Workshops that make loudspeaker cabinets cut the same MDF panels again and again: baffles with round openings, grooved sides, lids. Their routers stand idle while finished parts are cleared and the next sheet is laid. They need a CNC machining centre with two work tables, so that one operator can load one table while the other is being cut. Cabinets are sold in pairs, so copies should be cut together.

We will deliver about 30 machines a year, each built to order. The first go straight onto customers' floors, so they must arrive in pieces that a hired crane can place, and go together without special foundations.

The work is dusty and runs for whole shifts. Dust has to be drawn off where it arises and kept out of the moving parts. The operator must reach an emergency stop at either table and at the controls. Changing cutters within a job must not need the operator.

| Need | Target or limit |
|---|---|
| Panel on each table | 1,700 × 1,200 mm, up to 30 mm thick |
| Load on each table | 200 kg |
| Table height | 950 mm at most |
| Copies cut together | at least 2, each up to 500 mm wide |
| Cutters aboard | at least 20, of which 6 can reach any point of a panel |
| Rapid travel, both horizontal directions | at least 30 m/min |
| Error of a cut panel | ±0.2 mm over 1 m |
| Bay, with all movements and controls | 7.5 × 5.5 m, 3.5 m high |
| Mass | 12 t; heaviest single lift 3 t |
| Electrical supply | 380 V, three-phase, 45 kW |
| Services on site | air at 6 bar; vacuum by 60 mm hose to each table; two 250 mm extraction ducts |

## Design

**What the cutter and the sheet ask for**

An 8 kW spindle at 24,000 rpm gives 8,000 / 2,513 = 3.2 N m, or 530 N at the edge of a 12 mm cutter. At its rated 6.4 N m, available at lower speed, the force is 1,070 N. The table's worst load is 200 kg on a front corner. Its guide blocks stand 720 mm apart lengthwise and 1,200 mm across, so the nearest one carries at most 1,962 × 1.86 × 1.33 = 4.9 kN, besides its share of the table.

**Move the tables, not the bridge**

A travelling gantry over fixed tables would save depth, but its beam would sweep the whole depth of the table being loaded. It would also have to accelerate the beam's 1.5 t box and a carriage of about 1.4 t. A table with its work is about 0.86 t. I fix the gantry and give each table its own bed and 1,800 mm of travel; the bay has the depth.

The beam is a 500 × 600 × 16 mm hollow section. On outer columns alone, 5,060 mm apart, the carriage's 14 kN would bend it 0.10 mm (FL³/48EI, I = 1.85 × 10⁹ mm⁴). A slim column between the tables halves the span and brings this to 0.012 mm. The price is a narrow passage: the inner clamp screws pass that column at 24 mm. It would crush a hand, so the space between the tables must be fenced off at front and rear. The outer clamp screws pass the side columns at 64 mm; those gaps must be closed off likewise.

**Three heads on one carriage**

One head with a large magazine would be simpler, but would cut one copy at a time. Three heads at 700 mm pitch cut three copies up to 536 mm wide inside the clamps, or two up to 688 mm.

A loaded carousel has a radius of 255 mm and a dust hood one of 143 mm. Together they exceed half the pitch, so no carousel fits between heads. The outer heads carry theirs outboard, the middle head in front. Each has eight forks, one left empty for the tool in the spindle. An air cylinder brings the carousel in by 320 mm, and the slide drops 75 mm to exchange.

With the slides up, cutters clear the chip funnels by 185 mm and the parked tools clear them by 110 mm. A head can therefore wait above a table that is being loaded.

**Screws for the tables, a rack for the carriage**

Each table has a 50 × 40 mm ball screw, 2,262 mm between bearings. With a root of about 43 mm it may turn at 15.1 × 10⁷ × 43 / 2,262² = 1,269 rpm, which is 80% of the speed at which it whirls; it runs at 900, which gives 36 m/min. A 23.3 N m servo pushes with 2π × 23.3 × 0.9 / 0.04 = 3.3 kN. Counting the rotating parts as mass, I estimate 2.6 m/s².

The same screw over some 3.5 m for the carriage would be held to 530 rpm, or 21 m/min, which is too slow. A rack and pinion has no such limit. A 9.5 N m servo with a 10:1 reducer and a 63.7 mm pinion gives 2.7 kN and 40 m/min. At that speed the carriage brings about 320 J to its end buffer, which takes 400 J, at 40 kN and so over at least 10 mm. A drive still pushing at its 8.1 kN peak would add at least 81 J: it must be shown to let go in time, or the buffer must grow.

Each head has a 32 × 10 mm screw with 4.5 kN of thrust. An air cylinder at 4 bar lifts 660 N of the slide's weight, and a spring brake holds the slide when power goes. The guide blocks ride with the slide, so at any height 1,070 N at the cutter's tip puts 1,070 × 780 / 265 = 3.1 kN on the lower pair of guide blocks.

**Holding a sheet that will be cut through**

Clamps alone would stand in the cutter's way and let go of each part as it comes free. I use vacuum through a 6 mm MDF board, which the machine skims flat and the shop replaces. Below it lie two 30 mm phenolic plates with a grid of 8 × 4 mm channels; routing produces these directly. Ten edge clamps hold the board's rim, and glued MDF blocks locate repeat panels.

If 0.2 bar reaches a 300 × 300 mm part, it is pressed down with 1.8 kN. At a friction of 0.3 that resists 540 N, about one full-power cut at top speed. Smaller parts need lighter passes. Even this one could be thrown, so the controller slows the pass that frees it to stay within 270 N, half its grip: at 24,000 rpm that is 4 kW with a 12 mm cutter, and less with a slimmer one. A pull test must first bear that grip out. Smaller parts keep tabs.

**Keeping MDF dust out**

Each spindle has a lifting hood with a soft curtain and a blast gate in the header above. Funnels behind the tables catch what is thrown back. Bellows cover the beam's guides.

The table screw lies in a trough under two sheet guards. Brushes close the slot between them, and a 12 mm blade with wedge-shaped ends joins the nut to the table through it. Covers for the heads' guides and screws and the tables' guides aren't in the model yet.

**Welded frames, machined afterwards**

Thirty machines a year do not justify casting patterns for beds 2.9 m long. Beds, columns and beam are S235 plate and hollow section, laser-cut or sawn, welded and stress-relieved. Welding leaves them bowed, so 35 mm flat bars are welded on as pads. Their seats are milled in line and ground, to nominally 29.6 mm. Rail pads come in 560 mm pitches, so a modest mill can do one length and be reset for the next.

Bearing blocks are milled from C45, which gives bored seats and square feet in one piece. Slide plates and spindle mounts are 6061 aluminium to spare moving mass. The 90 hoods a year come in two shapes, so they are sintered in PA12 without a mould.

**Bought parts, cables and oil**

Spindles, servos, guides, screws, reducer, cylinders and controls are bought. One chain on the beam serves the carriage, two serve each head and one each table. Power, signals and 24 V have separate layers in the beam's chain. Two pumps oil all 26 blocks of the main axes, the five ball nuts and the pinion.

**Assembly on the customer's floor**

The beds, with their rails and screws fitted, are levelled on jack screws, then the columns with their cross ties are bolted and dowelled to them. The tables follow. The beam is lifted on, squared and dowelled. The carriage plate goes on next, then heads built on the bench, magazines, dust header, cabinet and console.

For service, the screw guards unscrew from the bed, each head unbolts from the carriage plate and from the panel behind it, and the cabinet door opens to 120°.

**Check against the brief**

- Panel: met. There is 1,960 × 1,460 mm between clamp noses, all within a spindle's reach, and the cutter has 35 mm flutes. A full-size panel needs a board without locating blocks.
- Load: met by the guides. Even with the table's whole 6.5 kN added, the worst block bears 11.4 kN of a static rating near 69 kN. Table sag must be worked out, then tested.
- Height: met at the work surface, 800 mm, or 837 mm over the clamp studs. The chip funnels behind it stand 1,065 mm high.
- Copies: met, three.
- Cutters: met, 24 aboard, changed without the operator. Only the outer head on its own side reaches a whole table, so eight serve every point. The middle head misses the outer 570 mm.
- Rapids: met by the drives' ratings, 36 and 40 m/min.
- Accuracy: to be tested. Play in the carriage's reducer and rack and the long reach of the lowered spindles are the likely limits. The reducer's backlash must be limited and the spindles' deflection worked out before release.
- Bay: met by the machine alone; fences and extraction hoses must still fit in. The magazines sweep a width of 6.63 m, and the open cabinet door makes it about 6.9 m. The depth is about 4.7 m from the console to the swinging door, the height 3.16 m.
- Mass: about 9.5 t, an estimate to be weighed. The beam is the heaviest lift at about 2.2 t, if the carriage travels separately.
- Foundations: none planned; the load on each floor pad must be worked out and the buyer asked what the floor bears.
- Whole shifts: not shown; the lives of guides, screws and reducer must be worked out.
- Loading during a cut: open until the fences and light barriers are drawn.
- Supply: motors and 24 V supplies total 38.8 kW, leaving 6.2 kW for losses; to be measured with everything loaded.
- Services: met for air and vacuum, missed for extraction. The header takes both 250 mm ducts, so the funnels' four 108 mm ports need branches of their own. These and the hoses from hoods to header are fitted on site. One header outlet must be blanked and its duct given to the funnels.
- Emergency stops: met, at the console, on each table and at the front of each bed. A table's own stop rides back with it by up to 1.8 m, so a fixed one stands on a pillar from the bed, beside the table's front. It is 730 mm above the floor, and its pillar is 124 mm clear of the passing clamps. That spares an arm but not a body, so the fencing must also keep people out from behind the pillar.
- Dust: missed in the header, both ducts and at the uncovered guides and screws, the rest to be tested. At 20 m/s in three 112 mm hood spouts, the two 250 mm outlets see only 6 m/s, and chips may settle there. Wood chips need about 20 m/s; one outlet alone still gives 12, so an air inlet in the blanked end must make the flow up to 1 m³/s, however few gates are open. The header, 264 × 258 mm inside, would still see 15 m/s at most, so it must be drawn slimmer, tapering toward that inlet. The funnels' duct gets only 14 m/s from four 104 mm bores at 20, and needs an inlet too.

Three weak spots remain. Three spindles at full torque could ask 3.2 kN of the carriage drive, above its continuous 2.7 kN, so the controller slows such cuts until the drive is back within it. The outer magazines also sweep 535 mm beyond the columns at chest and head height; fencing or a light barrier must be added before anyone works beside the machine. And when an outer head cuts the inner part of its table, the middle magazine passes over the rear 570 mm of the table being loaded, about 375 mm above it; that zone needs guarding too: a light barrier over each table must stop the carriage and this magazine's own movements when someone reaches in while it is over that table or nearing it, which interrupts only such cuts. Its place depends on the stopping distance. In most cuts the far outer magazine overhangs that table's rear 60 mm, so hands must be kept out of this strip as well.

**Guards and ducts still to be drawn**

The fences, light barriers, covers for guides and screws, slimmer header and ducting are not in the model that follows. The fences' height, distance and gates have yet to be worked out within the bay. The machine's release waits for the fences, the light barriers, the pull test and the sums and tests left open above; the covers, header and ducting can follow before the first delivery.

design.py (build123d, millimetres) builds the pieces and their assembly, and ends with product, the parts list, where each made piece names the folder of its shop programs. Its other words: bodies: what moves as one, the first standing still; joins: how the copies of a body hold; joints: a tree, each at 0 in the pose drawn; stops: copies that meet at the end of a range; couples: gears, screws, belts and cables; cables: drawn only; order: each copy with the way it comes from, and how far; show: about six seconds of the product at work; slings: cloth or cord fast to two bodies; bends: pressed aside as the other moves; carries: the load of its use; yearly: how many are made in a year; spec: the ratings, loads, sizes and flows of such a product; drives: what moves each axis; tools: tool points with their payload; tolerances: datums, sizes and fits that matter, by piece. Part 1 of 7:

FILE: design.py
"""Twin-table, three-head CNC machining centre with a fixed gantry, for loudspeaker cabinets."""

import functools
import math
from collections import defaultdict, namedtuple
from contextlib import contextmanager
from dataclasses import dataclass, replace

from build123d import *


X, Y, Z = Vector(1, 0, 0), Vector(0, 1, 0), Vector(0, 0, 1)
HERE = Location()
SIDES = (1, -1)
CAP, BUTTON, SUNK, DOWEL = "ISO4762", "ISO7380", "ISO10642", "ISO2338"
PITCH = {3: 0.5, 4: 0.7, 5: 0.8, 6: 1, 8: 1.25, 10: 1.5, 12: 1.75, 16: 2, 20: 2.5, 24: 3}
TAP_DRILL = {3: 2.5, 4: 3.3, 5: 4.2, 6: 5, 8: 6.8, 10: 8.5, 12: 10.2, 16: 14, 20: 17.5, 24: 21}
FINE_TAP_DRILL = {10: 8.8, 16: 14.5}
CLEARANCE = {3: 3.4, 4: 4.5, 5: 5.5, 6: 6.6, 8: 9, 10: 11, 12: 13.5, 16: 17.5, 20: 22}
COUNTERBORE = {5: 9.5, 6: 11, 8: 14, 10: 18}
CAP_HEAD = {3: 5.5, 4: 7, 5: 8.5, 6: 10, 8: 13, 10: 16, 12: 18, 16: 24, 20: 30, 24: 36}
BUTTON_HEAD = {4: 7.6, 5: 9.5, 6: 10.5}
HEX_KEY = {3: 2.5, 4: 3, 5: 4, 6: 5, 8: 6, 10: 8, 12: 10, 16: 14, 20: 17, 24: 19}
GRIND = 0.4  # comes off the stock at each ground face
FITTING_STOCK = 5  # a seat or packer is faced to suit its weldment, up to so much thicker or thinner than drawn
WELD_GAP = 0.1  # round a plate that is slid into place and welded
SLOT_PLAY = 4  # screws in a long row pass slots that are so much longer than wide
TIGHT, SLIDING = -0.02, 0.02  # a dowel's two holes are reamed so much off its size


def frame(origin, z=Z, x=None):
    """The place whose origin, z axis and x axis are given."""
    return Plane(origin=origin, x_dir=x, z_dir=z).location


def point_at(place, point):
    return (place * Pos(Vector(point))).position


def way_at(place, way):
    return point_at(place, way) - place.position


def turned_over(side):
    return Rot(0, 90 - 90 * side, 0)


def turned_round(side):
    return Rot(0, 0, 90 - 90 * side)


def grid(xs, ys, zs):
    """Every point with one of these x, y and z."""
    xs, ys, zs = (v if isinstance(v, (tuple, list)) else [v] for v in (xs, ys, zs))
    return [Vector(x, y, z) for x in xs for y in ys for z in zs]


def row(count, pitch, middle=0):
    return [middle + (k - (count - 1) / 2) * pitch for k in range(count)]


def pair(apart, middle=0):
    return row(2, apart, middle)


def ring(diameter, angles, z=0):
    return [Vector(diameter / 2, 0, z).rotate(Axis.Z, angle) for angle in angles]


@dataclass(frozen=True)
class Bolts:
    """Like screws or dowels that are driven along way and cross the joint face at spots. grip: what they clamp; sunk: depth of their counterbores; pitch: if it is fine."""

    m: int
    length: float
    grip: float
    spots: list
    way: Vector
    head: str = CAP
    sunk: float = 0
    pitch: float = None

    def at(self, *places):
        return replace(self, spots=[point_at(p, s) for p in places for s in self.spots], way=way_at(places[0], self.way))


# ---------------------------------------------------------------- catalogue sizes of bought units
Guide = namedtuple("Guide", "name rail_w rail_h pitch m length sunk block_w block_l height across along block_m")
HG35 = Guide("linear guide HGW35CC", 34, 29, 80, 8, 30, 12, 100, 112, 48, 82, 62, 10)
HG25 = Guide("linear guide HGW25CC", 23, 22, 60, 6, 25, 9, 70, 84, 36, 57, 45, 8)
HG20 = Guide("linear guide HGW20CC", 20, 17.5, 60, 5, 20, 8.5, 63, 77, 30, 53, 40, 6)
BLOCK_LAND = 18  # a block's flange is so much longer than its screws are apart

Ram = namedtuple("Ram", "name bore stroke tube cap cap_l length rod tip_m pitch tip square m boss")  # each end cap has a port in its middle
BALANCE_RAM = Ram("air cylinder ISO 15552, 50 x 550", 50, 550, 56, 64, 26, 656, 20, 16, 1.5, 32, 46.5, 8, (40, 27))
MAGAZINE_RAM = Ram("air cylinder ISO 21287, 40 x 320, cushioned, with extended rod and two reed sensors", 40, 320, 48, 54, 14, 365, 12, 10, 1.25, 19, 38, 6, None)
HOOD_RAM = Ram("square-bodied air cylinder ISO 21287, 32 x 200, with extended rod and a reed sensor", 32, 200, 45, 46, 14, 244, 12, 10, 1.25, 19, 32.5, 6, None)
GATE_RAM = Ram("air cylinder 25 x 250", 25, 250, 29, 32, 26, 345, 10, 8, None, 14, 22, 4, None)
REED, REED_POINT, REED_SLOT = (6, 8, 28), 8, (5, 3)  # a reed sensor lies on the tube, and switches so far behind its tip; a square body has slots for it
BAND_LUGS, BAND_SLIT = (8, 6), 1  # on a round tube it has a slit band, which a screw through two lugs draws shut
BAND_LUGS_AT = Rot(0, 0, 135) * Pos((MAGAZINE_RAM.tube + BAND_LUGS[0]) / 2, 0, 0)

SERVO_FLANGE, SERVO_PILOT, SERVO_SHAFT, SERVO_SHAFT_L = 130, 110, 22, 55  # IEC 60072 flange FF145
SERVO_L, Y_SERVO_L, BRAKE_L = 230, 330, 40
SERVO_SOCKETS, ANGLED_PLUGS = ((30, 70), (22, 20)), ((100, 10), (68, 40))  # power, encoder: width and distance from the tail; reach from the axis and beyond the tail
SERVO_BOLTS = Bolts(8, 25, 12, ring(145, (45, 135, 225, 315)), -Z)
SWITCH_W, SWITCH_L, SWITCH_H, SWITCH_GAP = 18, 50, 70, 4
OVERRUN = 10  # so far beyond its travel an axis half covers a limit sensor; its buffer comes after that
SWITCH_BOLTS = Bolts(4, 10, 4, grid(0, pair(38), 0), -Z)
WASHER_T, LARGE_WAY, SMALL_WAY, LEAD_WAY, TUBE_WAY = 1.6, 70, 40, 25, 10  # the ways are holes for cable grommets
ENTRY_SEATS, MAINS_D, MAINS_GLAND, CONSOLE_CONDUIT_D = [*ring(36, range(0, 360, 60)), Vector()], 26, 40, 42
BUTTON_L, BOX_FRONT, BOX_WALL = 30, 24, 3
BUTTON_THREAD = 22  # IEC 60947-5-1 mounting hole

# ---------------------------------------------------------------- ball screw drives: z runs toward the motor
Drive = namedtuple("Drive", "name d lead rpm collar journal stub coupling bearing end_width clip span buffers nut_d nut_l flange flange_t flats circle screws angles bracket_w end_crown")
SIX_HOLES, EIGHT_HOLES = row(3, 45) + row(3, 45, 180), row(4, 30) + row(4, 30, 180)  # DIN 69051-5 nut flanges
Y_DRIVE = Drive("ball screw 50 x 40, ground C5, nut with wipers", 50, 40, 900, 40, 30, 22, 66, 62, 23.8, (28.6, 1.5), 2200, (80, 175), 75, 110, 110, 16, 85, 93, (10, 30), EIGHT_HOLES, 146, 52)
Z_DRIVE = Drive("ball screw 32 x 10, ground C5", 32, 10, 2000, 32, 20, 16, 56, 47, 14, (19, 1.2), 820, (75, 133), 50, 90, 80, 14, 62, 65, (8, 25), SIX_HOLES, 124, 32)
FLOAT, NIP = 1, 0.1  # the end bearing floats each way as the screw warms; the fixed pair stands proud of its block, so that the cap clamps it
CENTRE_H, BLOCK_CROWN, BLOCK_W = 70, 52, 160
BLOCK_L, END_BLOCK_L, PAIR_W, CAP_T, LOCKNUT_L, RING_WALL = 45, 40, 30, 10, 16, 6
THROAT, RELIEF = 4, 2  # a block closes round the screw's collar to seat the buffer, and stands clear of the bearing's seal
MOTOR_PLATE_W, MOTOR_PLATE_T, MOTOR_CROWN, MOTOR_FACE = 180, 25, 72, 165
END_CAP = Pos(0, 0, -END_BLOCK_L) * turned_over(-1)
COUPLING, STUB_END = (72, 138), 100
BRACKET_L = 58
SEAT_T, SEAT_HOLE_D = 20 - GRIND, 14  # the wall under a seat is open at each screw, for the tap and for the tip when the seat is faced thin
BLOCK_BOLTS = Bolts(12, 140, CENTRE_H + BLOCK_CROWN, grid(pair(126), -CENTRE_H, pair(22, BLOCK_L / 2)), -Y)
MOTOR_PLATE_BOLTS = Bolts(12, 160, CENTRE_H + MOTOR_CROWN, grid(pair(146), -CENTRE_H, -MOTOR_PLATE_T / 2), -Y)
BLOCK_DOWELS, MOTOR_PLATE_DOWELS = (Bolts(10, 24, 12, grid(pair(70), -CENTRE_H, z), -Y, DOWEL) for z in (BLOCK_L / 2, -MOTOR_PLATE_T / 2))
Y_NUT_BLOCK, Y_FLANGE, Y_FLANGE_T = (120, 100), (150, 130), 20 - GRIND  # the Y nut's block hangs on a blade under its flange
BLADE_T, BLADE_LAND, BLADE_BEVEL = 12, 1.5, 12  # both ends of the blade are wedges, which part the slot's brushes
OIL_BORE, OIL_BORE_L = 6, 58  # the nut's oil passes the brushes inside the blade

# ---------------------------------------------------------------- tables: x from the table's middle
TABLE_X, TABLE_W, TABLE_D, TABLE_TOP, Y_TRAVEL = 1170, 2000, 1500, 800, 1800
BOARD_T, VACUUM_T, DECK_T = 6, 30, 8 - GRIND
DECK_TOP = TABLE_TOP - BOARD_T - VACUUM_T
TUBE_W, TUBE_H, TUBE_WALL, JOIST_WALL, INSET = 60, 120, 6, 5, 10
FRAME_W, FRAME_D = TABLE_W - 2 * INSET, TABLE_D - 2 * INSET
FRAME_TOP = DECK_TOP - DECK_T
FRAME_Z, FRAME_BOTTOM = FRAME_TOP - TUBE_H / 2, FRAME_TOP - TUBE_H
JOISTS = row(4, 320)
BEARERS, BEARER_L, BEARER_W, BEARER_T = (620, 1340), 1330, 130, 40 - GRIND
BEARER_Z = FRAME_BOTTOM - BEARER_T
HALVES = [Pos(side * TABLE_W / 4, TABLE_D / 2, DECK_TOP) * turned_round(side) for side in SIDES]
CHANNEL_X, CHANNEL_Y, CHANNEL_W, CHANNEL_DEPTH = row(9, 100), row(13, 110), 8, 4  # vacuum grid
FEEDER_DEPTH = 16  # the two channels that cross at the port gather the air of the whole grid
PORT_X, PORT_D, NIPPLE_D, NIPPLE_L, NIPPLE_IN, HOSE_D = -200, 28, 32, 50, 7, 40  # for suction hose DN32
GASKET, GASKET_T = (860, 1370, 20), 6  # its groove is cut like the channels
PORT_RING, PORT_GROOVE = (47, 3), (4, 2.3)  # ISO 3601 O-ring and its groove
VACUUM_BOLTS = Bolts(6, 20, 13, grid((-250, 350), (-605, -275, 275, 605), 0), -Z, sunk=VACUUM_T - 13)  # set in thread sealant
BOARD_BOLTS = Bolts(5, 16, BOARD_T, grid(460, row(3, 710), 0) + grid(-180, pair(1420), 0), -Z, SUNK)  # round the board's rim
LOCATOR = (100, 45, 12)
LOCATORS = {
    1: [(-845, 1400), (-775, 1185), (-780, 935), (-525, 935), (-535, 1380), (-380, 1005), (-160, 1350), (-105, 1185),
        (195, 1355), (500, 1370), (580, 1105), (870, 1365), (850, 935), (940, 230), (310, 320), (-355, 235)],
    -1: [(-930, 1345), (-565, 1355), (-265, 1375), (-435, 1110), (-155, 1040), (55, 940), (55, 1340), (225, 1060),
         (380, 1415), (640, 1425), (730, 950), (890, 1210), (290, 325)],
}
STOP_Z, STOP_BAR, STOP_OUT, HEEL_OUT = 740, (66, 50, 15), 22, 39  # edge clamps: y from the frame's face
STOP_BOLTS = Bolts(6, 60, STOP_BAR[1], grid(pair(44), 0, 0), Y)
FINGER_W, FINGER_T, FINGER_LIFT, FINGER_R = 22, 7, 8, 6  # z from the board's top
FINGER_TOP = FINGER_LIFT + FINGER_T
FINGER = [(10, 0), (2, 0), (-11, FINGER_LIFT, FINGER_R), (-45, FINGER_LIFT), (-54, 18), (-54, 23), (-50, 23), (-42, FINGER_TOP, FINGER_R), (-10, FINGER_TOP, FINGER_R), (10, 3)]
CLAMP_M, STUD_L, STUD_PROUD, HEEL_L, COLLAR_NUT = 8, 120, 22, 110, (13, 12, 18, 3.5)  # DIN 6331 nut: across flats, height, collar, its height
END_STOPS, SHORT_STOP, SIDE_STOPS = row(3, 860), 700, pair(1260)
FENCE, REAR_FENCES, SIDE_FENCES = (80, 10, 80), pair(1060), pair(800)
FENCE_BOLTS = Bolts(6, 30, INSET + FENCE[1], grid(pair(54), 0, 0), Y, BUTTON)
FRONT_SCREWS = Bolts(5, 6, 0, grid([x for middle in pair(920) for x in pair(36, middle)], 0, STOP_Z - 2), Y)
SKIRT_W, SKIRT_T, SKIRT_DROP, BRUSH_T, BRUSH_DROP, STRIP_T, STRIP_H, SKIRT_Z = 1420, 3, 60, 2, 107, 3, 22, 652
BRUSH_W, TUFT = 1040, 10  # only between the rails do the bristles hang below the skirt
SKIRT_BOLTS = Bolts(6, 16, SKIRT_T + BRUSH_T + STRIP_T, grid(row(5, 335), 0, 0), Y, BUTTON)
STATION, STATION_X, STATION_Z, STATION_PITCH = (184, 62, 78), 855, 712, 55
STATION_BOLTS = Bolts(5, 10, 4, grid(pair(STATION[0] + 16), 0, (-25, 0)), Y)
FUNNEL_LIP, FUNNEL_MOUTH, FUNNEL_BACK, FUNNEL_FLOOR, FUNNEL_TOP, FUNNEL_T = 1545, 1680, 1860, 798, 1065, 2
FUNNEL_EAVE = FUNNEL_MOUTH - 8  # a hood clears it while its cutter trims the table's rear edge
FUNNEL_PORTS, FUNNEL_PORT_Z, FUNNEL_PORT_D, FUNNEL_RING_D, FUNNEL_FLAT, RAMP_ANGLE = pair(1020), 945, 108, 136, 170, 13
FUNNEL_ARMS, FUNNEL_ARM_T = (-960, -300, 300, 960), 12
FUNNEL_BOLTS = Bolts(6, 12, FUNNEL_T, grid(0, (FUNNEL_BACK - 5, FUNNEL_BACK + 20), FUNNEL_FLOOR), -Z, BUTTON)

# ---------------------------------------------------------------- beds: x from the bed's middle
BASE_Z, BED_W, BED_FRONT, BED_WALL = 65, 1320, 430, 20
BED_BACK, BED_DECK_T, BED_RIB_T = 3330, 12, 12
BED_MIDDLE, BED_INSIDE = (BED_FRONT + BED_BACK) / 2, BED_BACK - BED_FRONT - 2 * BED_WALL
BED_RIBS = row(5, 490, BED_MIDDLE)
Y_RAILS, Y_RAIL_L = pair(1200), 2800
# The pads of rails and rack are welded to bed and beam. After stress relief their seats are milled in line on the frame, which takes out its bow, and then ground
PAD_W, PAD_STOCK = 70, 35
PAD_T = PAD_STOCK - FITTING_STOCK - GRIND
Y_RAIL_Z = BEARER_Z - HG35.height
BED_TOP = Y_RAIL_Z - PAD_T
BED_UNDER = BED_TOP - BED_DECK_T
TROUGH_W, TROUGH_T, TROUGH_FLOOR, TROUGH_FRONT = 280, 8, 355, 305
KEEL_T, KEEL_H, KEEL_RIBS = 20, 120, BED_RIBS[-2:]  # under the trough, from rib to rib
TROUGH_GUSSET, TROUGH_GUSSET_TIP = (120, 75), 20  # under the trough, before the bed
Y_SCREW_Z = TROUGH_FLOOR + SEAT_T + CENTRE_H
Y_DRIVE_AT = frame((0, 2560, Y_SCREW_Z), Y, -X)
SCREW_GUARD, SCREW_GUARD_T, BED_L = [(40, 16), (130, 16), (146, 0), (180, 0)], 3, BED_BACK - BED_FRONT  # two roof the trough from end to end
SCREW_GUARD_BOLTS = Bolts(5, 12, SCREW_GUARD_T, grid(168, row(8, 400), 0), -Z, BUTTON)
BRISTLE_L, BRISTLE_T, HOLDER_GRIP, HOLDER_WALL, HOLDER_W, HOLDER_T = 36, 1.5, 6, 1.2, 26, 2  # strip brushes shut the slot between them
HOLDER_BOLTS = Bolts(4, 6, HOLDER_T, grid(54, row(11, 280), SCREW_GUARD[0][1] + SCREW_GUARD_T), -Z, BUTTON)
TRIP = (HG35.along + BLOCK_LAND) / 2 + OVERRUN  # from the middle of a guide block to its sensor
Y_SWITCHES = [Pos(Y_RAILS[1] - HG35.block_w / 2 - SWITCH_GAP - SWITCH_W / 2, y, BED_TOP) for y in (BEARERS[0] - TRIP, BEARERS[1] + Y_TRAVEL + TRIP)]
NOSE_W, NOSE_T, NOSE_LUG_W = 360, 2, 30
NOSE = [(150, 534), (150, 458), (225, 262), (BED_FRONT, 262)]
NOSE_BOLTS = Bolts(6, 12, 3, grid(0, BED_FRONT, (330, 480)), Y, BUTTON)
NOSE_LUGS = [Pos(x, 0, 0) for x in pair(NOSE_W + NOSE_LUG_W)]
NOSE_LID_BOLTS = Bolts(5, 10, NOSE_T, grid(pair(NOSE_W - 40), NOSE[0][0], 478), Y, BUTTON)
NOSE_CHEEK_SCREW = Bolts(6, 8, 0, grid(NOSE_T / 2, 270, 360), -X, BUTTON)
FOOT_W, FOOT_OUT, FOOT_T, FOOT_H, GUSSET_T, JACK_OUT, JACK_M, JACK_L, FLOOR_PAD_T = 210, 110, 25, 150, 15, 60, 24, 130, 25
DIMPLE_D, DIMPLE_DEPTH = 25, 3
BED_FEET = [
    *(Pos(x, BED_FRONT, 0) for x in pair(BED_W - FOOT_W - 10)),
    *(Pos(x, BED_BACK, 0) * Rot(0, 0, 180) for x in pair(BED_W - FOOT_W - 10)),
    *(Pos(side * BED_W / 2, 1600, 0) * Rot(0, 0, 90 * side) for side in SIDES),
]
TRAY_W, TRAY_H, TRAY_T, TRAY_Y, TRAY_Z, TRAY_OUT = 250, 62, 3, (410, 2180), 85, 237
TRAY_SLOTS, TRAY_SLOT, TRAY_HOLES = row(7, 240), (125, 55), grid(pair(195), row(3, 480, sum(TRAY_Y) / 2), 0)
TRAY_ARMS, TRAY_ARM_L, TRAY_ARM = (935, 1895), 300, (50, 20)
PILLAR, PILLAR_OUT, PILLAR_Y, PILLAR_STOP_Z = (80, 20), 550, 500, 730  # bears the fixed emergency stop, an arm's width clear of the table's clamps
STOP_BOX = 72
STOP_BOX_BOLTS = Bolts(5, 10, 4, grid(0, 0, pair(STOP_BOX + 18)), Y)
CHAIN_TRAY_W, CHAIN_TRAY_Y, CHAIN_TRAY_Z, CHAIN_OUT = 150, (450, 1940), 236, 125
Chain = namedtuple("Chain", "name width height pitch radius wall pin")
LONG_CHAIN = Chain("cable chain 55 x 100, least radius 150, nylon", 120, 70, 92, 160, 10, 24)
HEAD_CHAIN = Chain("cable chain 25 x 57, R115, nylon", 70, 36, 56, 115, 6, 13)
CHAIN_TAB, CHAIN_TAB_T = 40, 5
Y_CHAIN_FIXED, Y_CHAIN_LOOP, Y_CHAIN_END = 1620, 285, 720

# ---------------------------------------------------------------- gantry
BEAM_L, BEAM_D, BEAM_H, BEAM_WALL, BEAM_FRONT, BEAM_Z, BEAM_END_T = 5560, 500, 600, 16, 2280, 1580, 20
BEAM_Y, BEAM_BACK = BEAM_FRONT + BEAM_D / 2, BEAM_FRONT + BEAM_D
BEAM_BOTTOM, BEAM_TOP = pair(BEAM_H, BEAM_Z)
BEAM_RIBS = (2300, 2620)  # over each outer column
COLUMN_W, COLUMN_WALL, COLUMN_FRONT_T, COLUMN_BACK_T, CAP_PLATE_T, CAP_LEDGE = 500, 20, 12, 20, 25 - GRIND, 80
COLUMN_X, COLUMN_FRONT, COLUMN_TOP = (BEAM_L - COLUMN_W) / 2, 2200, BEAM_BOTTOM - 2 * CAP_PLATE_T
COLUMN_FACE = [(BEAM_FRONT, COLUMN_TOP), (BEAM_FRONT, 1045), (COLUMN_FRONT, 925), (COLUMN_FRONT, BASE_Z)]
COLUMN_SHELVES = (BASE_Z + 10, 700)
COLUMN_CAPS = {side: Pos(side * COLUMN_X, BEAM_Y, COLUMN_TOP + CAP_PLATE_T) * Rot(0, 0, 45 * side - 45) for side in SIDES}
COLUMN_BOLTS = Bolts(20, 45, CAP_PLATE_T, grid(-290, row(3, 170), 0) + grid(row(3, 170), 290, 0), Z)
COLUMN_DOWELS = Bolts(16, 40, 20, grid((-290, 85), 290, 0), Z, DOWEL)  # reamed in once the beam is square to the beds
POST_W, POST_WALL, POST_CAP = 200, 12, Pos(0, BEAM_Y, COLUMN_TOP + CAP_PLATE_T)
POST_BOLTS = replace(COLUMN_BOLTS, spots=grid(pair(POST_W + CAP_LEDGE), row(3, 170), 0))
TIE_H, TIE_WALL, TIE_FLANGE_T, TIE_PAD_T, TANK_H, TANK_WALL = 400, 12, 20 - GRIND, 10 - GRIND, 200, 6
TIE_FACE, TIE_FLANGE = BED_W / 2 + TIE_PAD_T, ((COLUMN_FRONT, BEAM_BACK + CAP_LEDGE), (BASE_Z, BASE_Z + TIE_H + 25))
POST_HOLES, POST_HOLE_D = grid(POST_W / 2, pair(190, -50), 1000 - BASE_Z - TIE_H), 40
TANK_D = BEAM_FRONT - COLUMN_FRONT
OUTER_TIE = (TABLE_X + TIE_FACE + TIE_FLANGE_T, COLUMN_X - COLUMN_W / 2)
OUTER_TIE_L, MIDDLE_TIE_L = OUTER_TIE[1] - OUTER_TIE[0], 2 * (TABLE_X - TIE_FACE - TIE_FLANGE_T)
TIE_PADS, TIE_PAD_W, TIE_ROWS = (BEAM_FRONT - 42, BEAM_BACK + 42), 75, (120, 320, 440)  # the tank hides the lowest place in front
TIE_BOLTS = Bolts(16, 50, TIE_FLANGE_T + TIE_PAD_T, grid(0, TIE_PADS, TIE_ROWS)[1:], -X)
TIE_DOWELS = Bolts(16, 50, TIE_BOLTS.grip, grid(0, TIE_PADS, 380), -X, DOWEL)  # reamed in once the beds are level
TANK_PORT, TANK_PORT_D = (45, -TANK_D / 2, 0), 60
VALVE, VALVE_STUB, VALVE_INLET_D, VALVE_OUTLETS = (144, 110, 96), 40, 60, grid(pair(60), 70, 0)  # one for each table, behind the middle tie
VALVES_AT = {side: Pos(side * 385, BEAM_BACK, 360) for side in SIDES}
VALVE_BOLTS = Bolts(8, 20, 10, grid(pair(120), 0, pair(118)), -Y)
HAND_HOLE, HAND_COVER_D, HAND_HOLE_D = Pos(0, COLUMN_FRONT, 387), 180, 120
HAND_BOLTS = Bolts(6, 12, 3, ring(150, (0, 90, 180, 270)), -Z).at(Rot(90, 0, 0))
LEDGE_AT = Pos(0, COLUMN_FRONT, 900)
LEDGE_BOLTS = Bolts(12, 25, 12, grid(row(5, 102), 0, 0), Y)
HOOP_D, HOOP_R, HOOP_X, HOOP_Z, HOOP_H, HOOP_OUT, HOOP_IN, HOOP_TAB_T = 25, 45, 65, 620, 320, 1000, 235, 15
HOOP_BOLTS = Bolts(8, 25, HOOP_TAB_T, grid((30, 52), 0, 0), Y)
X_RAILS, X_RAIL_L, X_TRAVEL, CARRIAGE_X = pair(470, BEAM_Z), 5040, 3200, -125  # rails
PAD_FACE = BEAM_FRONT - PAD_T
X_RAILS_AT = [frame((0, PAD_FACE, z), -Y, X) for z in X_RAILS]
PINION_TURN, PINION_X, RACK, RACK_L, REDUCER_RATIO, REDUCER_L = 200, -400, 24, 3500, 10, 150  # module 2, 30 teeth at 19.5 degrees
PINION_D, RACK_PITCH_LINE, RACK_HOLES = PINION_TURN / math.pi, 22, 8  # the last two from the rack's back
RACK_AT = frame((PINION_X, PAD_FACE, BEAM_Z - PINION_D / 2 - RACK_PITCH_LINE + RACK_HOLES), -Y, X)
RACK_BOLT_PITCH = 125
RACK_BOLTS = Bolts(6, 30, 17, grid(row(RACK_L // RACK_BOLT_PITCH, RACK_BOLT_PITCH), 0, 0), -Z, sunk=RACK - 17)
Pad = namedtuple("Pad", "pitch width datum")  # datum: from the row of tapped holes to the shoulder
# A row of pads is laid in lengths that the mill's travel spans, and the frame is moved on from each to the next
RAIL_PAD, RACK_PAD, PAD_GAP = Pad(7 * HG35.pitch, PAD_W, HG35.rail_w / 2), Pad(4 * RACK_BOLT_PITCH, 50, RACK_HOLES), 2
PINION_SPAN, PINION_WASHER_D, PINION_WASHER_T = (-70, -42), 33, 10
PINION_BOLT = Bolts(10, 25, PINION_WASHER_T + 1, grid(0, 0, PINION_SPAN[0] + 1), Z)  # takes the thrust of the helical teeth
X_SWITCH_Z = X_RAILS[1] - HG35.block_w / 2 - SWITCH_GAP - SWITCH_W / 2
X_CHAIN_Y, X_CHAIN_FIXED, X_CHAIN_LOOP, X_CHAIN_END, X_CHAIN_RISE = 2510, 745, 1835, 610, 15
X_TRAY, X_TRAY_FIXINGS = (600, 2760), (1200, 1950, 2700)
BELLOWS = [(BEAM_FRONT - 4, 1915), (2110, 1915), (2078, BEAM_Z), (2110, 1240), (BEAM_FRONT - 4, 1240)]
PLEATS, PLEAT_FLANK, CLOTH_T, BELLOWS_FRAME_T, BELLOWS_FRAME_W = 52, 45, 1.5, 3, 44  # 4680 mm of cloth a side, for a span of 298 to 3498
BELLOWS_RAIL, BELLOWS_RAIL_AT = 16, Pos(0, PAD_FACE + 12, X_RAILS[1] + PAD_W / 2)  # the pleats slide on it
BELLOWS_TABS = [(y, z) for y in (2140, 2240) for z in (1926, 1229)]
BELLOWS_BOLTS = Bolts(5, 10, BELLOWS_FRAME_T, [Vector(0, y, z) for y, z in BELLOWS_TABS], X, BUTTON)

# ---------------------------------------------------------------- carriage: x from its middle
HEADS = row(3, 700)
CARRIAGE_W, CARRIAGE_T, CARRIAGE_Z, CHEEK_T = 1736, 25 - 2 * GRIND, (1218, 1937), 8
CARRIAGE_BACK = PAD_FACE - HG35.height
CARRIAGE_FACE = CARRIAGE_BACK - CARRIAGE_T
X_BLOCKS = [frame((x, PAD_FACE, z), -Y, X) for z in X_RAILS for x in HEADS]
X_SWITCHES = [frame((side * (X_TRAVEL / 2 + HEADS[2] + TRIP), BEAM_FRONT, X_SWITCH_Z), -Y, Z) for side in SIDES]
X_BUFFER_D, X_BUFFER_L, X_BUFFER_STUD, X_BUFFER_GAP = 80, 63, (12, 25), 17  # in line with the carriage plate, which brings 320 J at full speed
X_BUFFER_Y, X_BUFFER_Z = CARRIAGE_FACE + CARRIAGE_T / 2, BEAM_Z + 70
X_BUFFERS = [frame((side * ((X_TRAVEL + CARRIAGE_W) / 2 + CHEEK_T + X_BUFFER_GAP + X_BUFFER_L), X_BUFFER_Y, X_BUFFER_Z), X * -side, Y) for side in SIDES]
X_LEAD_WAYS = grid([switch.position.X + side * 70 for side, switch in zip(SIDES, X_SWITCHES)], BEAM_FRONT, X_SWITCH_Z)  # the sensors' leads cross the beam
COVERS, COVER_DROP = [Pos(0, 0, z) * turned_over(side) for side, z in zip(SIDES, CARRIAGE_Z[::-1])], 84
COVER_BOLTS = Bolts(5, 10, 2, grid(row(4, 500), CARRIAGE_FACE + CARRIAGE_T / 2, 0), -Z, BUTTON)
OIL_WAY = (560, CARRIAGE_BACK + 12)
REDUCER_AT = frame((PINION_X, CARRIAGE_FACE, BEAM_Z), -Y, X)
PANEL_T, PANEL_Z, PANEL_LOW = 6, (2400, 2660), 1945
DUCT_Z, DUCT_BACK = (2440, 2650), 2430
HEADER_L, HEADER_Y, HEADER_Z, HEADER_T = 1984, (1430, 1700), (2548, 2812), 3
HEADER_MID = (sum(HEADER_Y) / 2, sum(HEADER_Z) / 2)
ELBOW_D, ELBOW_R, ELBOW_COLLAR, ELBOW_WALL = 254, 300, 105, 2
GATES, SPOUT_D, SPOUT_L, GATE_D, GATE_T, GATE_LID_D, GATE_TRAVEL = row(3, 760), 120, 58, 140, 8, 190, 250
GATE_LID_BOLTS = Bolts(5, 12, 4, ring(170, (45, 135, 225, 315)), -Z, BUTTON)
HEADER_ARMS, HEADER_ARM_T, HEADER_TAB_T = pair(800), 10, 6
HEADER_BOLTS = Bolts(6, 16, HEADER_TAB_T, grid(pair(60), HEADER_Y[1], pair(150, HEADER_MID[1])), -Y)
READOUT, READOUTS = (490, 45, 190), [Pos(x, HEADER_Y[0], 2707) for x in pair(1380)]
READOUT_BOLTS = Bolts(5, 55, READOUT[1], grid(pair(470), 0, pair(170)), Y)
SIGN, SIGN_AT = (700, 20, 246), Pos(0, HEADER_Y[0], HEADER_MID[1])
SIGN_BOLTS = Bolts(5, 30, SIGN[1], grid(pair(650), 0, pair(196)), Y, BUTTON)
LAMP_BOX, LAMP_BOX_AT, LAMPS = (570, 90, 105), Pos(0, HEADER_Y[0] - 12, HEADER_Z[1]), row(4, 94)
LAMP_BOX_BOLTS = Bolts(5, 12, 4, grid(pair(LAMP_BOX[0] + 20), 24, 0), -Z)

# ---------------------------------------------------------------- heads: x from the spindle
Z_TRAVEL, HOUSING_W, HOUSING_D, HOUSING_WALL, HOUSING_Z = 490, 250, 100, 8, (1195, 2660)
CLEAT_L, CLEAT_W, CLEAT_T, CLEATS = 330, 56, 20 - GRIND, (1255, BEAM_Z, 1903)
CLEAT_BOLTS = Bolts(12, 40, CLEAT_T, grid(pair(294), 0, 0), Y)
CLEAT_DOWEL = Bolts(10, 24, 12, [Vector()], Y, DOWEL)  # in the top and bottom cleat
HOUSING_BACK = CARRIAGE_FACE - CLEAT_T
HOUSING_FACE = HOUSING_BACK - HOUSING_D
Z_RAILS, Z_RAIL_L, Z_RAIL_Z, RIB_W, RIB_H = pair(200), 900, 1650, 25, 100 - GRIND
RIB_FACE = HOUSING_FACE - RIB_H
SHELF_Z, SHELF_T = 2128, 10
Z_DRIVE_AT = frame((0, HOUSING_FACE - SEAT_T - CENTRE_H, 2145), Z, -X)
Z_NUT_Z, Z_BLOCKS = 2040, (1765, 2030)
Z_SWITCHES = [frame((Z_DRIVE.bracket_w / 2 + SWITCH_GAP + SWITCH_W / 2, HOUSING_FACE, z), -Y, X) for z in (Z_NUT_Z + OVERRUN, Z_NUT_Z - BRACKET_L - Z_TRAVEL - OVERRUN)]
SENSOR_WAY = (170, HOUSING_FACE - 40, SHELF_Z - 25)  # the limit sensors' lead passes rib and shelf
SLIDE_W, SLIDE_T, SLIDE_Z = 280, 30, (1620, 2080)
SLIDE_BACK = RIB_FACE - HG25.height
SLIDE_FACE = SLIDE_BACK - SLIDE_T
MOUNT_W, MOUNT_T, MOUNT_TOP, SPINDLE_W, SPINDLE_BODY, SPINDLE_TOP, LUG_T, NOSE_Z = 190, 75, 1930, 144, (45, 560), 655, 20, 1365
SPINDLE_WAIST, LUG_TOP = 258, 480  # below the waist the body is plain, for the hood's collar
SPINDLE_BLOCK, NAMEPLATE, FRONT_COVER_T = ((32, 75), (-84, -10)), (22, 80, 500), 10  # the bright block on its right holds the tool sensors and the release valve
RELEASE_D, RELEASE_T, RELEASE_AT = 20, 4, frame((48, -SPINDLE_W / 2, 232), -Y)
TERMINAL_BOX_X = -18
SPINDLE_SOCKETS = pair(50, TERMINAL_BOX_X)
SPINDLE_Y = SLIDE_FACE - MOUNT_T - SPINDLE_W / 2
SPINDLE_AT = Pos(0, SPINDLE_Y, NOSE_Z)
SPINDLE_BOLTS = Bolts(8, 110, MOUNT_T + LUG_T, grid(pair(166), SLIDE_FACE, (1645, 1755, 1830)), Y)
MOUNT_DOWELS, SPINDLE_DOWELS = (Bolts(10, 24, 12, grid(0, y, zs), Y, DOWEL) for y, zs in ((SLIDE_FACE, (1670, 1900)), (SLIDE_FACE - MOUNT_T, (1645, 1825))))
DOWEL_POSITION = 0.03  # of the mount's dowel holes, which are drilled and reamed in one set-up
TAPER_D, TAPER_L, STUD_TOP, TOOL_L, GROOVE_D, GROOVE = 31.75, 48.4, 72, 115, 44, (-14, -8)  # ISO 30 (ISO 7388), taper 7:24
GRIPPER, GRIPPER_D = (52, STUD_TOP), 22
HEAD_FOOT_BOLTS = Bolts(8, 25, 10, grid(0, (RIB_FACE + 40, RIB_FACE + 80), HOUSING_Z[0]), Z)
YOKE_T, BALANCE_Y, RISER_T = 16, 1852, 20
BALANCE_SPARE = 25  # of the cylinder's stroke, beyond the upper end of the slide's travel
YOKE_BOLTS = Bolts(8, 30, YOKE_T, grid((-100, -22, 22, 100), SLIDE_FACE + SLIDE_T / 2, SLIDE_Z[1]), -Z)
BALANCE_AT = frame((0, BALANCE_Y, SHELF_Z + SHELF_T + RISER_T), -Z, X)
HEAD_CHAINS, HEAD_CHAIN_FIXED, HEAD_CHAIN_LOOP, HEAD_CHAIN_END = pair(150), 2584, 2840, SLIDE_Z[1] + (YOKE_T + HEAD_CHAIN.height + CHAIN_TAB) / 2
JUNCTION_X, JUNCTION_Y, JUNCTION_TOP, JUNCTION_T, JUNCTION_BACK_T, JUNCTION_CORNER = (118, 222), (1800, 2050), 2465, 2, 4, 40
JUNCTION_BOLTS = [Bolts(4, 10, JUNCTION_T, grid(xs, ys, SHELF_Z + SHELF_T / 2), way, BUTTON) for xs, ys, way in (
    (JUNCTION_X[1] - JUNCTION_T, (1880, 2000), -X), ((130, 170), JUNCTION_Y[0] + JUNCTION_T, Y))]
GLAND_AT, GLAND_D = frame((JUNCTION_X[1], 1960, 2330), X), 32
PCB, PCB_HOLES, STANDOFF_L = (90, 64, 1.6), grid(pair(80), pair(54), 0), 10
PCB_PLUGS = {"supply": (-28, 12), "carousel": (-28, -16), "node": (2, 25), "brake": (27, 25)}
PLUG_H = {"supply": 15, "carousel": 15, "node": 9, "brake": 9}
PLUG_PEGS = [spot for name, apart in (("supply", 16), ("carousel", 12.3)) for spot in grid(pair(apart, PCB_PLUGS[name][0]), PCB_PLUGS[name][1] - 3.2, 0)]
PCB_AT = frame((JUNCTION_X[0] + JUNCTION_BACK_T, 1925, 2230), X, Y)
NODE_AT = Pos(JUNCTION_X[0] + JUNCTION_BACK_T, 1885, 2370) * Rot(0, 0, -90)
PANEL_BOLTS = Bolts(8, 16, PANEL_T, grid(pair(160), HOUSING_BACK, (2418, 2620)), -Y)
HOOD_TOP, HOOD_R, HOOD_BAND, HOOD_WALL, HOOD_COLLAR, HOOD_NOSE_Y, HOOD_NOSE_R, HOOD_DROP, HOOD_FLARE = 1525, 143, 48, 6, 15, -168, 68, 150, 8
HOOD_UP, HOOD_DOWN = 75, HOOD_TOP - HOOD_DROP - NOSE_Z + TOOL_L  # right down, the curtain's hem is level with the cutter's tip
HOOD_SPOUT_H, HOOD_SPOUT_KNEE, HOOD_SPOUT_LEAN, HOOD_SPOUT_WALL = 130, 65, 22, 4  # it leans away, so that its hose clears the spindle's terminal box
MIDDLE_HOOD_TURN = Rot(0, 0, -55)  # the middle hood's nose lies between its magazine and the guard's arm
HOOD_RAMS, HOOD_RAM_Y = pair(204), 16
HOOD_LOOP, HOOD_LOOP_Z = 75, 1860  # the hood's tubes and leads bow back beside the mount, with slack for its whole drop
HOOD_SKIRT_T, HOOD_SCREWS, HOOD_NOSE_SCREWS = 2, row(7, 36, 90), row(3, 50, -90)
HOOD_YOKE_BOLTS = Bolts(8, 25, 10, grid(pair(110), SLIDE_FACE - MOUNT_T / 2, MOUNT_TOP), -Z)

# ---------------------------------------------------------------- magazines: from the parked carousel's axis, x away from the spindle, y toward the arm
POCKETS, POCKET_R, MAGAZINE_TRAVEL, CHANGE_Z = 8, 230, 320, 1290
PARKED = POCKET_R + MAGAZINE_TRAVEL
ARM_FACE, ARM_T, ARM_H, ARM_Z, ARM_FOOT_W = 230, 15, 260, 1570, 74
ARM_BOLTS = Bolts(10, 30, ARM_T, grid(0, (ARM_FACE + 33, ARM_FACE + 58), pair(200)), -X)
SIDE_ARM_ROOT, MIDDLE_ARM_ROOT = Z_RAILS[1] + RIB_W / 2 - PARKED, SPINDLE_Y - PARKED - CARRIAGE_FACE
MAGAZINE_RAILS, MAGAZINE_RAIL_L = pair(170), 420
SADDLE_W, SADDLE_T, SADDLE_Z, SADDLE_SHELF_T = 110, 20, (-145, 125), 12
SADDLE_BACK = ARM_FACE - HG20.height
SADDLE_Y = SADDLE_BACK - SADDLE_T / 2
RAM_BRACKET_X, RAM_BRACKET_T = 90, 10
ROD_SHOULDER = SADDLE_W / 2 + 7  # turning the rod sets the fork under the spindle, 2 mm each way; its nut locks it
SADDLE_COVER_BOLTS = Bolts(5, 10, 2, grid(SADDLE_W / 2, SADDLE_Y, pair(120)), -X, BUTTON)
INDEXER_Z, INDEXER_H, INDEXER_SHAFT, INDEXER_SHAFT_L, INDEXER_COLLAR = SADDLE_Z[0] + SADDLE_SHELF_T, 330, 22, 45, (30, 15)
INDEXER_KEY, KEYWAY_DEPTH = (6, 2.5, 36), 2.8  # DIN 6885 key 6 x 6: width, height over the shaft, length
INDEXER_BOLTS = Bolts(6, 20, 10, grid(pair(82), pair(82), 0), -Z)
DISC_D, DISC_T, DISC_PILOT, DISC_TOP = 390, 10, 40, CHANGE_Z + GROOVE[0] + 0.1
HUB_L, HUB_D, HUB_WELL_D, HUB_WASHER_T = ARM_Z + INDEXER_Z - INDEXER_COLLAR[1] - DISC_TOP, 50, 30, 6
HUB_SEAT = HUB_L - INDEXER_SHAFT_L - 1
HUB_SCREW = Bolts(8, 25, HUB_WASHER_T + 1, grid(0, 0, -INDEXER_COLLAR[1] - INDEXER_SHAFT_L), Z)  # draws the hub up against the shaft's collar
DISC_BOLTS = Bolts(6, 20, DISC_T, ring(72, (45, 135, 225, 315)), Z)
FORK_T, FORKS = GROOVE[1] - GROOVE[0] - 0.2, [Rot(0, 0, 180 + k * 360 / POCKETS) * Pos(POCKET_R, 0, 0) for k in range(POCKETS)]
FORK_BOLTS = Bolts(5, 16, FORK_T, grid(-52, pair(30), 0), -Z)
GUARD_T, PANE_T, PANE_LAP = 2, 4, 18
SIDE_GUARD = [(-200, -306), (76, -306), (230, -152), (230, ARM_FACE + ARM_T + GUARD_T), (150, ARM_FACE + ARM_T + GUARD_T)]
SIDE_GUARD_Z, SIDE_GUARD_STEP, SIDE_WINDOW = (-390, 135), -115, (-62, -140)
SIDE_GUARD_BOLTS = Bolts(6, 12, GUARD_T, grid((168, 205), ARM_FACE + ARM_T, pair(180)), -Y, BUTTON)
RIM_W, RIM_T = 80, SIDE_GUARD_Z[1] - ARM_H / 2  # a rim inside its top edge stiffens each guard
RIM_BOLTS = Bolts(6, 12, RIM_T, grid((60, 135), ARM_FACE + ARM_T / 2, ARM_H / 2), -Z, BUTTON)
ARM_BOX, ARM_BOX_END = (50, 150, 5), -95  # a hollow section backs each of the middle magazine's arms: 1500 N/mm at the carousel
GUARD_OUT = ARM_FACE + ARM_T + ARM_BOX[0] + GUARD_T
MIDDLE_GUARD, MIDDLE_GUARD_BACK = [(21, -GUARD_OUT), (46, -GUARD_OUT), (270, -140), (270, 140), (46, GUARD_OUT), (21, GUARD_OUT)], -745
MIDDLE_GUARD_Z, MIDDLE_GUARD_STEP, MIDDLE_WINDOW_Z = (-392, 222), -152, -90
WINDOW = (176, 360, 28)
PANE_BOLTS = Bolts(5, 12, GUARD_T + PANE_T, grid(pair(WINDOW[0] + PANE_LAP), pair(WINDOW[1] - 40), PANE_T), Z, BUTTON)
MIDDLE_GUARD_BOLTS = Bolts(6, 12, GUARD_T, grid(row(3, 235, -360), GUARD_OUT - GUARD_T, pair(110)), -Y, BUTTON)

# ---------------------------------------------------------------- oil distributors: z out of the face that they sit on, outlets along y
OILER, OILER_OUTLETS = (120, 24, 16), row(7, 12)
OILER_BOLTS = Bolts(5, 25, OILER[2], grid(pair(104), 0, 0), -Z)
TABLE_OILER = frame((240, BEARERS[0] + BEARER_W / 2, BEARER_Z + 24), Y, X)
CARRIAGE_OILER, SLIDE_OILER = frame((300, CARRIAGE_BACK, 1680), Y, X), frame((0, SLIDE_FACE, 1966), -Y, X)

# ---------------------------------------------------------------- cabinet: from the middle of its back, y toward the door
CABINET, CABINET_T, CABINET_RAILS, CABINET_RAIL = (800, 320, 1500), 3, (-465, 60), (400, 100, 8)
CABINET_SHIFT = -160
CABINET_AT = Pos(-COLUMN_X + CABINET_SHIFT, BEAM_BACK + CABINET_RAIL[1], 1000)
MOUNTING_PLATE, MOUNTING_PLATE_T = (760, 1440), 6
MOUNTING_FACE = CABINET_T + MOUNTING_PLATE_T
CABINET_BOLTS = Bolts(8, 20, MOUNTING_FACE, grid(row(3, 150), 0, 0), -Y)
DOOR_T, DOOR_LAP, DOOR_RIM, DOOR_SWING, DOOR_INSIDE = 2, 8, 18, 120, CABINET[1] + GASKET_T * 2 / 3  # the cabinet's edge squeezes the gasket by a third
HINGE_D, HINGE_L, HINGE_OUT = 16, 100, 20
HINGES = [Pos(-CABINET[0] / 2 - HINGE_OUT, DOOR_INSIDE - DOOR_RIM, z) for z in row(3, 600)]
LATCH_D, LATCH_GRIP, LATCH_CAM, KEEPER = 22, 22, (45, 20, 4), (15, 6, 60)
LATCHES = [frame((CABINET[0] / 2 - 52, DOOR_INSIDE + DOOR_T, z), Y, X) for z in pair(960)]
LATCH_SCREW = Bolts(5, 10, 0.5, grid(0, 0, 0.5 - LATCH_GRIP - LATCH_CAM[2]), Z, BUTTON)
CABINET_HOLES, MAINS_X, CABINET_HOLE_Y = row(3, 130, 130), -260, 255

FAN_AT, FAN_W, ISOLATOR_AT = frame((-CABINET[0] / 2, 150, -560), -X, Y), 250, frame((-CABINET[0] / 2, 150, 40), -X, Y)
OUTLET_AT = frame((CABINET[0] / 2, 150, 560), X, Y)
FAN_BOLTS = Bolts(5, 20, 12, grid(pair(FAN_W - 20), pair(FAN_W - 20), 0), -Z)
ISOLATOR_BOLTS = Bolts(5, 20, 12, grid(pair(68), pair(68), 0), -Z)
# Each earth screw clamps a ring lug and a toothed washer on bare metal; these two are left off
EARTH_BOLT, BED_EARTH, BEAM_EARTH, CARRIAGE_EARTH = (Bolts(6, 8, 0, grid(*spot), way) for spot, way in (
    ((-330, MOUNTING_FACE, -690), -Y), ((-300, BED_BACK, 150), -Y), ((-2300, BEAM_BACK - 80, BEAM_TOP), -Z), ((300, HOUSING_BACK + PANEL_T, 2530), -Y)))
SHELL_EARTH = Bolts(6, 12, CABINET_T, grid(CABINET[0] / 2 - CABINET_T, 120, -690), -X, BUTTON)
DOOR_EARTH = Bolts(6, 12, DOOR_T, grid(-330, DOOR_INSIDE, -600), -Y, BUTTON)
DOOR_EARTH_LOOP = [(-190, 170, -470), (-330, 210, -470)]  # the door's lead has slack for its whole swing
Device = namedtuple("Device", "size spots")
DEVICES = {
    "inverter": Device((200, 190, 300), grid(row(3, 240), 0, 540)),
    "servo drive": Device((85, 180, 200), grid(row(6, 115), 0, 220)),
    "supply": Device((85, 125, 125), grid(-280, 0, -100) + grid(210, 0, -350)),
    "safety relay": Device((45, 115, 100), grid(-160, 0, -100)),
    "io": Device((220, 70, 120), grid(30, 0, -100)),
    "resistor": Device((40, 80, 260), grid(row(3, 45, 310), 0, -110)),
    "breaker": Device((105, 90, 165), grid(-270, 0, -340)),
    "contactor": Device((85, 130, 125), grid(-120, 0, -340)),
    "stop contactor": Device((55, 110, 100), grid(320, 0, -350)),
    "filter": Device((150, 90, 170), grid(70, 0, -340)),
    "fuses": Device((70, 120, 100), grid(200, 0, -100)),
    "branches": Device((594, 75, 85), grid(55, 0, -535)),
    "terminals": Device((480, 55, 60), grid(40, 0, -660)),
    "air unit": Device((70, 90, 260), grid(2480, 0, BEAM_Z)),
    "table pump": Device((150, 130, 230), grid(2680, 0, BEAM_Z)),
    "dump valve": Device((60, 70, 100), grid(400, 0, 2250)),
    "node": Device((120, 30, 60), grid(0, 0, 0)),
    "valves": Device((260, 80, 120), grid(180, 0, 2230)),
    "oil pump": Device((150, 130, 230), grid(OIL_WAY[0], 0, 2170)),
}

# ---------------------------------------------------------------- console: from the middle of its base, y away from the operator
CONSOLE_AT, CONSOLE_W, DESK_T = Pos(-2770, -120, 0) * Rot(0, 0, 28), 560, 2
DESK = [(112, 1394), (-172, 1468), (-245, 1172), (-528, 1037), (-400, 840), (17, 1046)]
PLINTH, PLINTH_T, PLINTH_FLOOR_T = [(345, 122), (345, 166), (150, 216, 400), (-195, 216, 400), (-370, 166), (-370, 122)], 3, 25  # the heavy floor keeps it upright
CONSOLE_POST_D, CONSOLE_POST_WALL, CONSOLE_POST_Y = 127, 4, -62
PLINTH_WEIGHT, PLINTH_WEIGHT_Y = (340, 120, 30), 205  # with it the console bears 250 N at its handles
CASTORS, CASTOR_H = [Pos(x, y, PLINTH[0][1]) for x in pair(440) for y in pair(440, -10)], PLINTH[0][1]
CASTOR_BOLTS = Bolts(6, 12, 4, grid(pair(60), pair(60), 0), Z)
CNC_UNIT, OPERATOR_PANEL, SCREEN_PANEL, PANEL_UNIT_LAP = (440, 236), (480, 250), (548, 288), 46
CNC_BOLTS, PANEL_UNIT_BOLTS = (Bolts(4, 16, 8, grid(row(3, w), pair(h), 0), -Z, BUTTON) for w, h in ((205, 214), (215, 226)))
SCREEN_PANEL_BOLTS = Bolts(4, 10, DESK_T, grid(pair(516), row(3, 120), 0) + grid(row(3, 167), pair(270), 0), -Z, BUTTON)
SCREEN_WINDOW = (480, 246)
COIL_D, COIL_TURNS = 32, 36  # of the handwheel's lead
HANDLE_AT, VENT_AT, PENDANT_AT = Pos(-285, 985) * Rot(0, 0, 26), Pos(-48, 1262) * Rot(0, 0, -14), Pos(-175, 1140) * Rot(0, 0, -8)
HANDLE_BOLTS = Bolts(5, 12, 5, grid(pair(150), 0, 0), -Z, BUTTON)
VENT_BOLTS = Bolts(4, 16, 8, grid(pair(116), pair(116), 0), -Z, BUTTON)
PENDANT_BOLTS = Bolts(4, 10, 4, grid(0, pair(150), 0), -Z, BUTTON)
TOWER_BOLTS = Bolts(4, 10, 4, ring(46, (30, 150, 270)), -Z, BUTTON)

# ---------------------------------------------------------------- materials and finishes
STEEL, SHEET, C45, ALUMINIUM = "mild steel S235", "steel DC01", "steel C45", "aluminium 6061-T6"
WHITE, BLACK, YELLOW, BLACKENED, BRIGHT = "#e6e5df paint", "#1b1b1d paint", "#f2dc1e paint", "blackened steel", "zinc steel"
DARK, GREY, RED = "#1c1c1e plastic", "#c9cac6 plastic", "#c41e1e plastic"
ANODISED = "#26272a anodised"


# ================================================================ features
PIECES = {}  # name: its entry in the product
FEATURES = defaultdict(lambda: defaultdict(list))  # name: its holes, bores, folds, sections and profiles
OPEN = []  # the piece that is being built
CUT = Mode.SUBTRACT
AXES = {"x": (X, Plane.YZ), "y": (Y, Plane.XZ), "z": (Z, Plane.XY)}


def piece(name, entry):
    """Enters a piece in the product's list; its shape is built once."""

    def enter(build):
        @functools.cache
        @functools.wraps(build)
        def make():
            OPEN.append(name)
            shape = build()
            OPEN.pop()
            return shape

        make.piece = name
        PIECES[name] = entry
        return make

    return enter


def made(name, material=STEEL, finish=WHITE):
    return piece(name, {"folder": name.lower().replace(" ", "_"), "material": material, "finish": finish})


def bought(name, sold_as, material="steel", finish="steel", grams=None):
    return piece(name, {"bought": sold_as, "material": material, "finish": finish, **({"grams": grams} if grams else {})})


def note(kind, **sizes):
    FEATURES[OPEN[-1]][kind].append(sizes)


def thread(d, start, end, male=False, pitch=None):
    """Lists a thread of a bought piece."""
    if "bought" in (entry := PIECES[OPEN[-1]]):
        entry.setdefault("threads", []).append({"male": male, "d": d, "pitch": pitch or PITCH[d], "from": list(start), "to": list(end)})


def ends(span):
    """A span is (from, to), or a length that lies about zero."""
    return sorted(span) if isinstance(span, (tuple, list)) else pair(span)


def outline(*corners):
    """A sketch through corners (u, v) or (u, v, radius)."""
    with BuildSketch() as sketch:
        Polygon(*[corner[:2] for corner in corners], align=None)
        for u, v, radius in (corner for corner in corners if len(corner) > 2):
            fillet(sketch.vertices().sort_by_distance((u, v, 0))[0], radius)
    return sketch.sketch


def circles(d, *centres):
    with BuildSketch() as sketch:
        with Locations(*(centres or [(0, 0)])):
            Circle(d / 2)
    return sketch.sketch


def oblongs(w, h, radius, *centres):
    with BuildSketch() as sketch:
        with Locations(*(centres or [(0, 0)])):
            if radius == h / 2:
                SlotOverall(w, h)
            elif radius:
                RectangleRounded(w, h, radius)
            else:
                Rectangle(w, h)
    return sketch.sketch


def prism(axis, span, sketch, mode=Mode.ADD):
    """Extrudes a sketch that is drawn in the two other axes."""
    (way, plane), (start, end) = AXES[axis], ends(span)
    extrude(sketch.moved(Pos(way * start) * plane.location), end - start, dir=way, mode=mode)


def block(x, y, z, mode=Mode.ADD):
    spans = [ends(span) for span in (x, y, z)]
    with Locations(tuple((a + b) / 2 for a, b in spans)):
        Box(*(b - a for a, b in spans), mode=mode)


def revolved(*profile):
    """The solid that a profile of (radius, z) sweeps about the z axis."""
    return Solid.revolve(outline(*profile).moved(Plane.XZ.location).face(), 360, Axis.Z)


def turned(*profile, mode=Mode.ADD):
    add(revolved(*profile), mode=mode)
    note("profile", points=profile)


def hollow(axis, span, w, h, wall, centre=(0, 0)):
    """A length of rectangular hollow section."""
    prism(axis, span, oblongs(w, h, 2 * wall, centre))
    prism(axis, span, oblongs(w - 2 * wall, h - 2 * wall, wall, centre), CUT)
    note("section", axis=axis, type="box", wall=wall, r=2 * wall)


def pipe(axis, span, d, wall):
    prism(axis, span, circles(d))
    prism(axis, span, circles(d - 2 * wall), CUT)
    note("section", axis=axis, type="tube", wall=wall, d=d)


def beside(path, distance):
    """The corners of the line that runs at a distance to the left of a path."""
    points = [Vector(*corner[:2]) for corner in path]
    lefts = [Z.cross(b - a).normalized() for a, b in zip(points, points[1:])]
    shifts = [(a + b) / (1 + a.dot(b)) for a, b in zip([lefts[0], *lefts], [*lefts, lefts[-1]])]
    return [tuple(point + shift * distance)[:2] for point, shift in zip(points, shifts)]


def sheet_faces(path, t):
    """Corners and bend radii of the two faces of a sheet that lies to the left of a path."""
    near, far = [corner[:2] for corner in path], beside(path, t)
    for k in range(1, len(path) - 1):
        a, b, c = (Vector(*corner[:2]) for corner in path[k - 1 : k + 2])
        radius = path[k][2] if len(path[k]) > 2 else t if t < 6 else 2 * t
        left = (b - a).cross(c - b).Z > 0
        near[k], far[k] = (*near[k], radius + t * left), (*far[k], radius + t * (not left))
    return near, far


def folded(axis, span, t, path):
    """A sheet that is bent along a path."""
    near, far = sheet_faces(path, t)
    prism(axis, span, outline(*near, *far[::-1]))
    note("fold", axis=axis, t=t, path=near)


def channel(w, h, floor=0):
    """The path of a U that is open upward."""
    return [(-w / 2, floor + h), (-w / 2, floor), (w / 2, floor), (w / 2, floor + h)]


def point_of(d):
    """The length of a drill's 118 degree point."""
    return d / 2 / math.tan(math.radians(59))


def sink(spots, way, *profile):
    """Cuts a round hollow of (radius, depth) at each spot."""
    cutter = revolved((0, 0), *profile)
    with Locations(*(frame(spot, way) for spot in spots)):
        add(cutter, mode=CUT)


def drill(spots, way, d, depth, blind=False):
    sink(spots, way, (d / 2, 0), (d / 2, depth), (0, depth + blind * point_of(d)))
    note("hole", spots=spots, way=way, d=d, depth=depth, through=not blind)


def bore(spot, way, d, depth, fit=False, through=False):
    """A flat-bottomed bore; one that fits is H7 and has a lead-in."""
    mouth = [(d / 2 + 0.5, 0), (d / 2, 0.5)] if fit else [(d / 2, 0)]
    sink([spot], way, *mouth, (d / 2, depth), (0, depth))
    note("bore", spot=Vector(spot), way=way, d=d, depth=depth, fit=fit, through=through)


def clear(bolts, wide=None):
    """Clearance holes, with their counterbores or countersinks."""
    d, depth = CLEARANCE[bolts.m], bolts.grip + bolts.sunk
    spots, mouth, more = [spot - bolts.way * depth for spot in bolts.spots], [(d / 2, 0)], {}
    if bolts.sunk:
        wide = wide or COUNTERBORE[bolts.m]
        mouth, more = [(wide / 2, 0), (wide / 2, bolts.sunk), (d / 2, bolts.sunk)], {"counterbore": (wide, bolts.sunk)}
    elif bolts.head == SUNK:
        wide = 2.24 * bolts.m
        mouth, more = [(wide / 2, 0), (d / 2, (wide - d) / 2)], {"countersink": wide}
    sink(spots, bolts.way, *mouth, (d / 2, depth), (0, depth))
    note("hole", spots=spots, way=bolts.way, d=d, depth=depth, through=True, **more)


def slots(bolts, along):
    """Clearance slots, which take up the error in a long row of screws."""
    d = CLEARANCE[bolts.m]
    for spot in bolts.spots:
        extrude(oblongs(d + SLOT_PLAY, d, d / 2).moved(frame(spot, bolts.way, along)), bolts.grip, dir=-bolts.way, mode=CUT)


def tap(bolts, through=None):
    """Tapped holes: blind, or through a wall of the thickness given."""
    m, core = bolts.m, (FINE_TAP_DRILL if bolts.pitch else TAP_DRILL)[bolts.m]
    tapped = through or math.ceil(bolts.length - bolts.grip + 1.5 * PITCH[m])
    depth = through or math.ceil(tapped + 2 * PITCH[m])
    floor = [(0, depth)] if through else [(core / 2, tapped), (core / 2, depth), (0, depth + point_of(core))]
    sink(bolts.spots, bolts.way, (m / 2, 0), (m / 2, tapped), *floor)
    note("hole", spots=bolts.spots, way=bolts.way, d=core, depth=depth, through=bool(through), tap=m, tapped=tapped, pitch=bolts.pitch)
    for spot in bolts.spots:
        thread(m, spot, spot + bolts.way * tapped, pitch=bolts.pitch)


def nut_holes(screws, t):
    """Holes through a sheet that is too thin to tap, and has nuts behind it."""
    for bolts in screws:
        drill(bolts.spots, bolts.way, CLEARANCE[bolts.m], t)


def ream(pins, tight=False, through=None):
    """Reamed holes with a lead-in: the tight ones beyond the joint face or the sliding ones before it; blind, or through a wall of the thickness given."""
    d, way, inside = (pins.m + TIGHT, pins.way, pins.length - pins.grip) if tight else (pins.m + SLIDING, -pins.way, pins.grip)
    depth = through or inside + 2
    sink(pins.spots, way, (d / 2 + 0.5, 0), (d / 2, 0.5), (d / 2, depth), (0, through or depth + point_of(d)))
    note("hole", spots=pins.spots, way=way, d=pins.m - 0.2, depth=depth, through=bool(through), countersink=d + 1, ream=d)


def stud(m, length, spot, way):
    """The threaded end of a rod or fitting, for its tapped hole."""
    return Bolts(m, length, 0, [Vector(spot)], way)


def rod_end(ram, spots, way):
    """The threaded end of a piston rod, for its tapped hole."""
    return Bolts(ram.tip_m, ram.tip, 0, spots, way, pitch=ram.pitch)
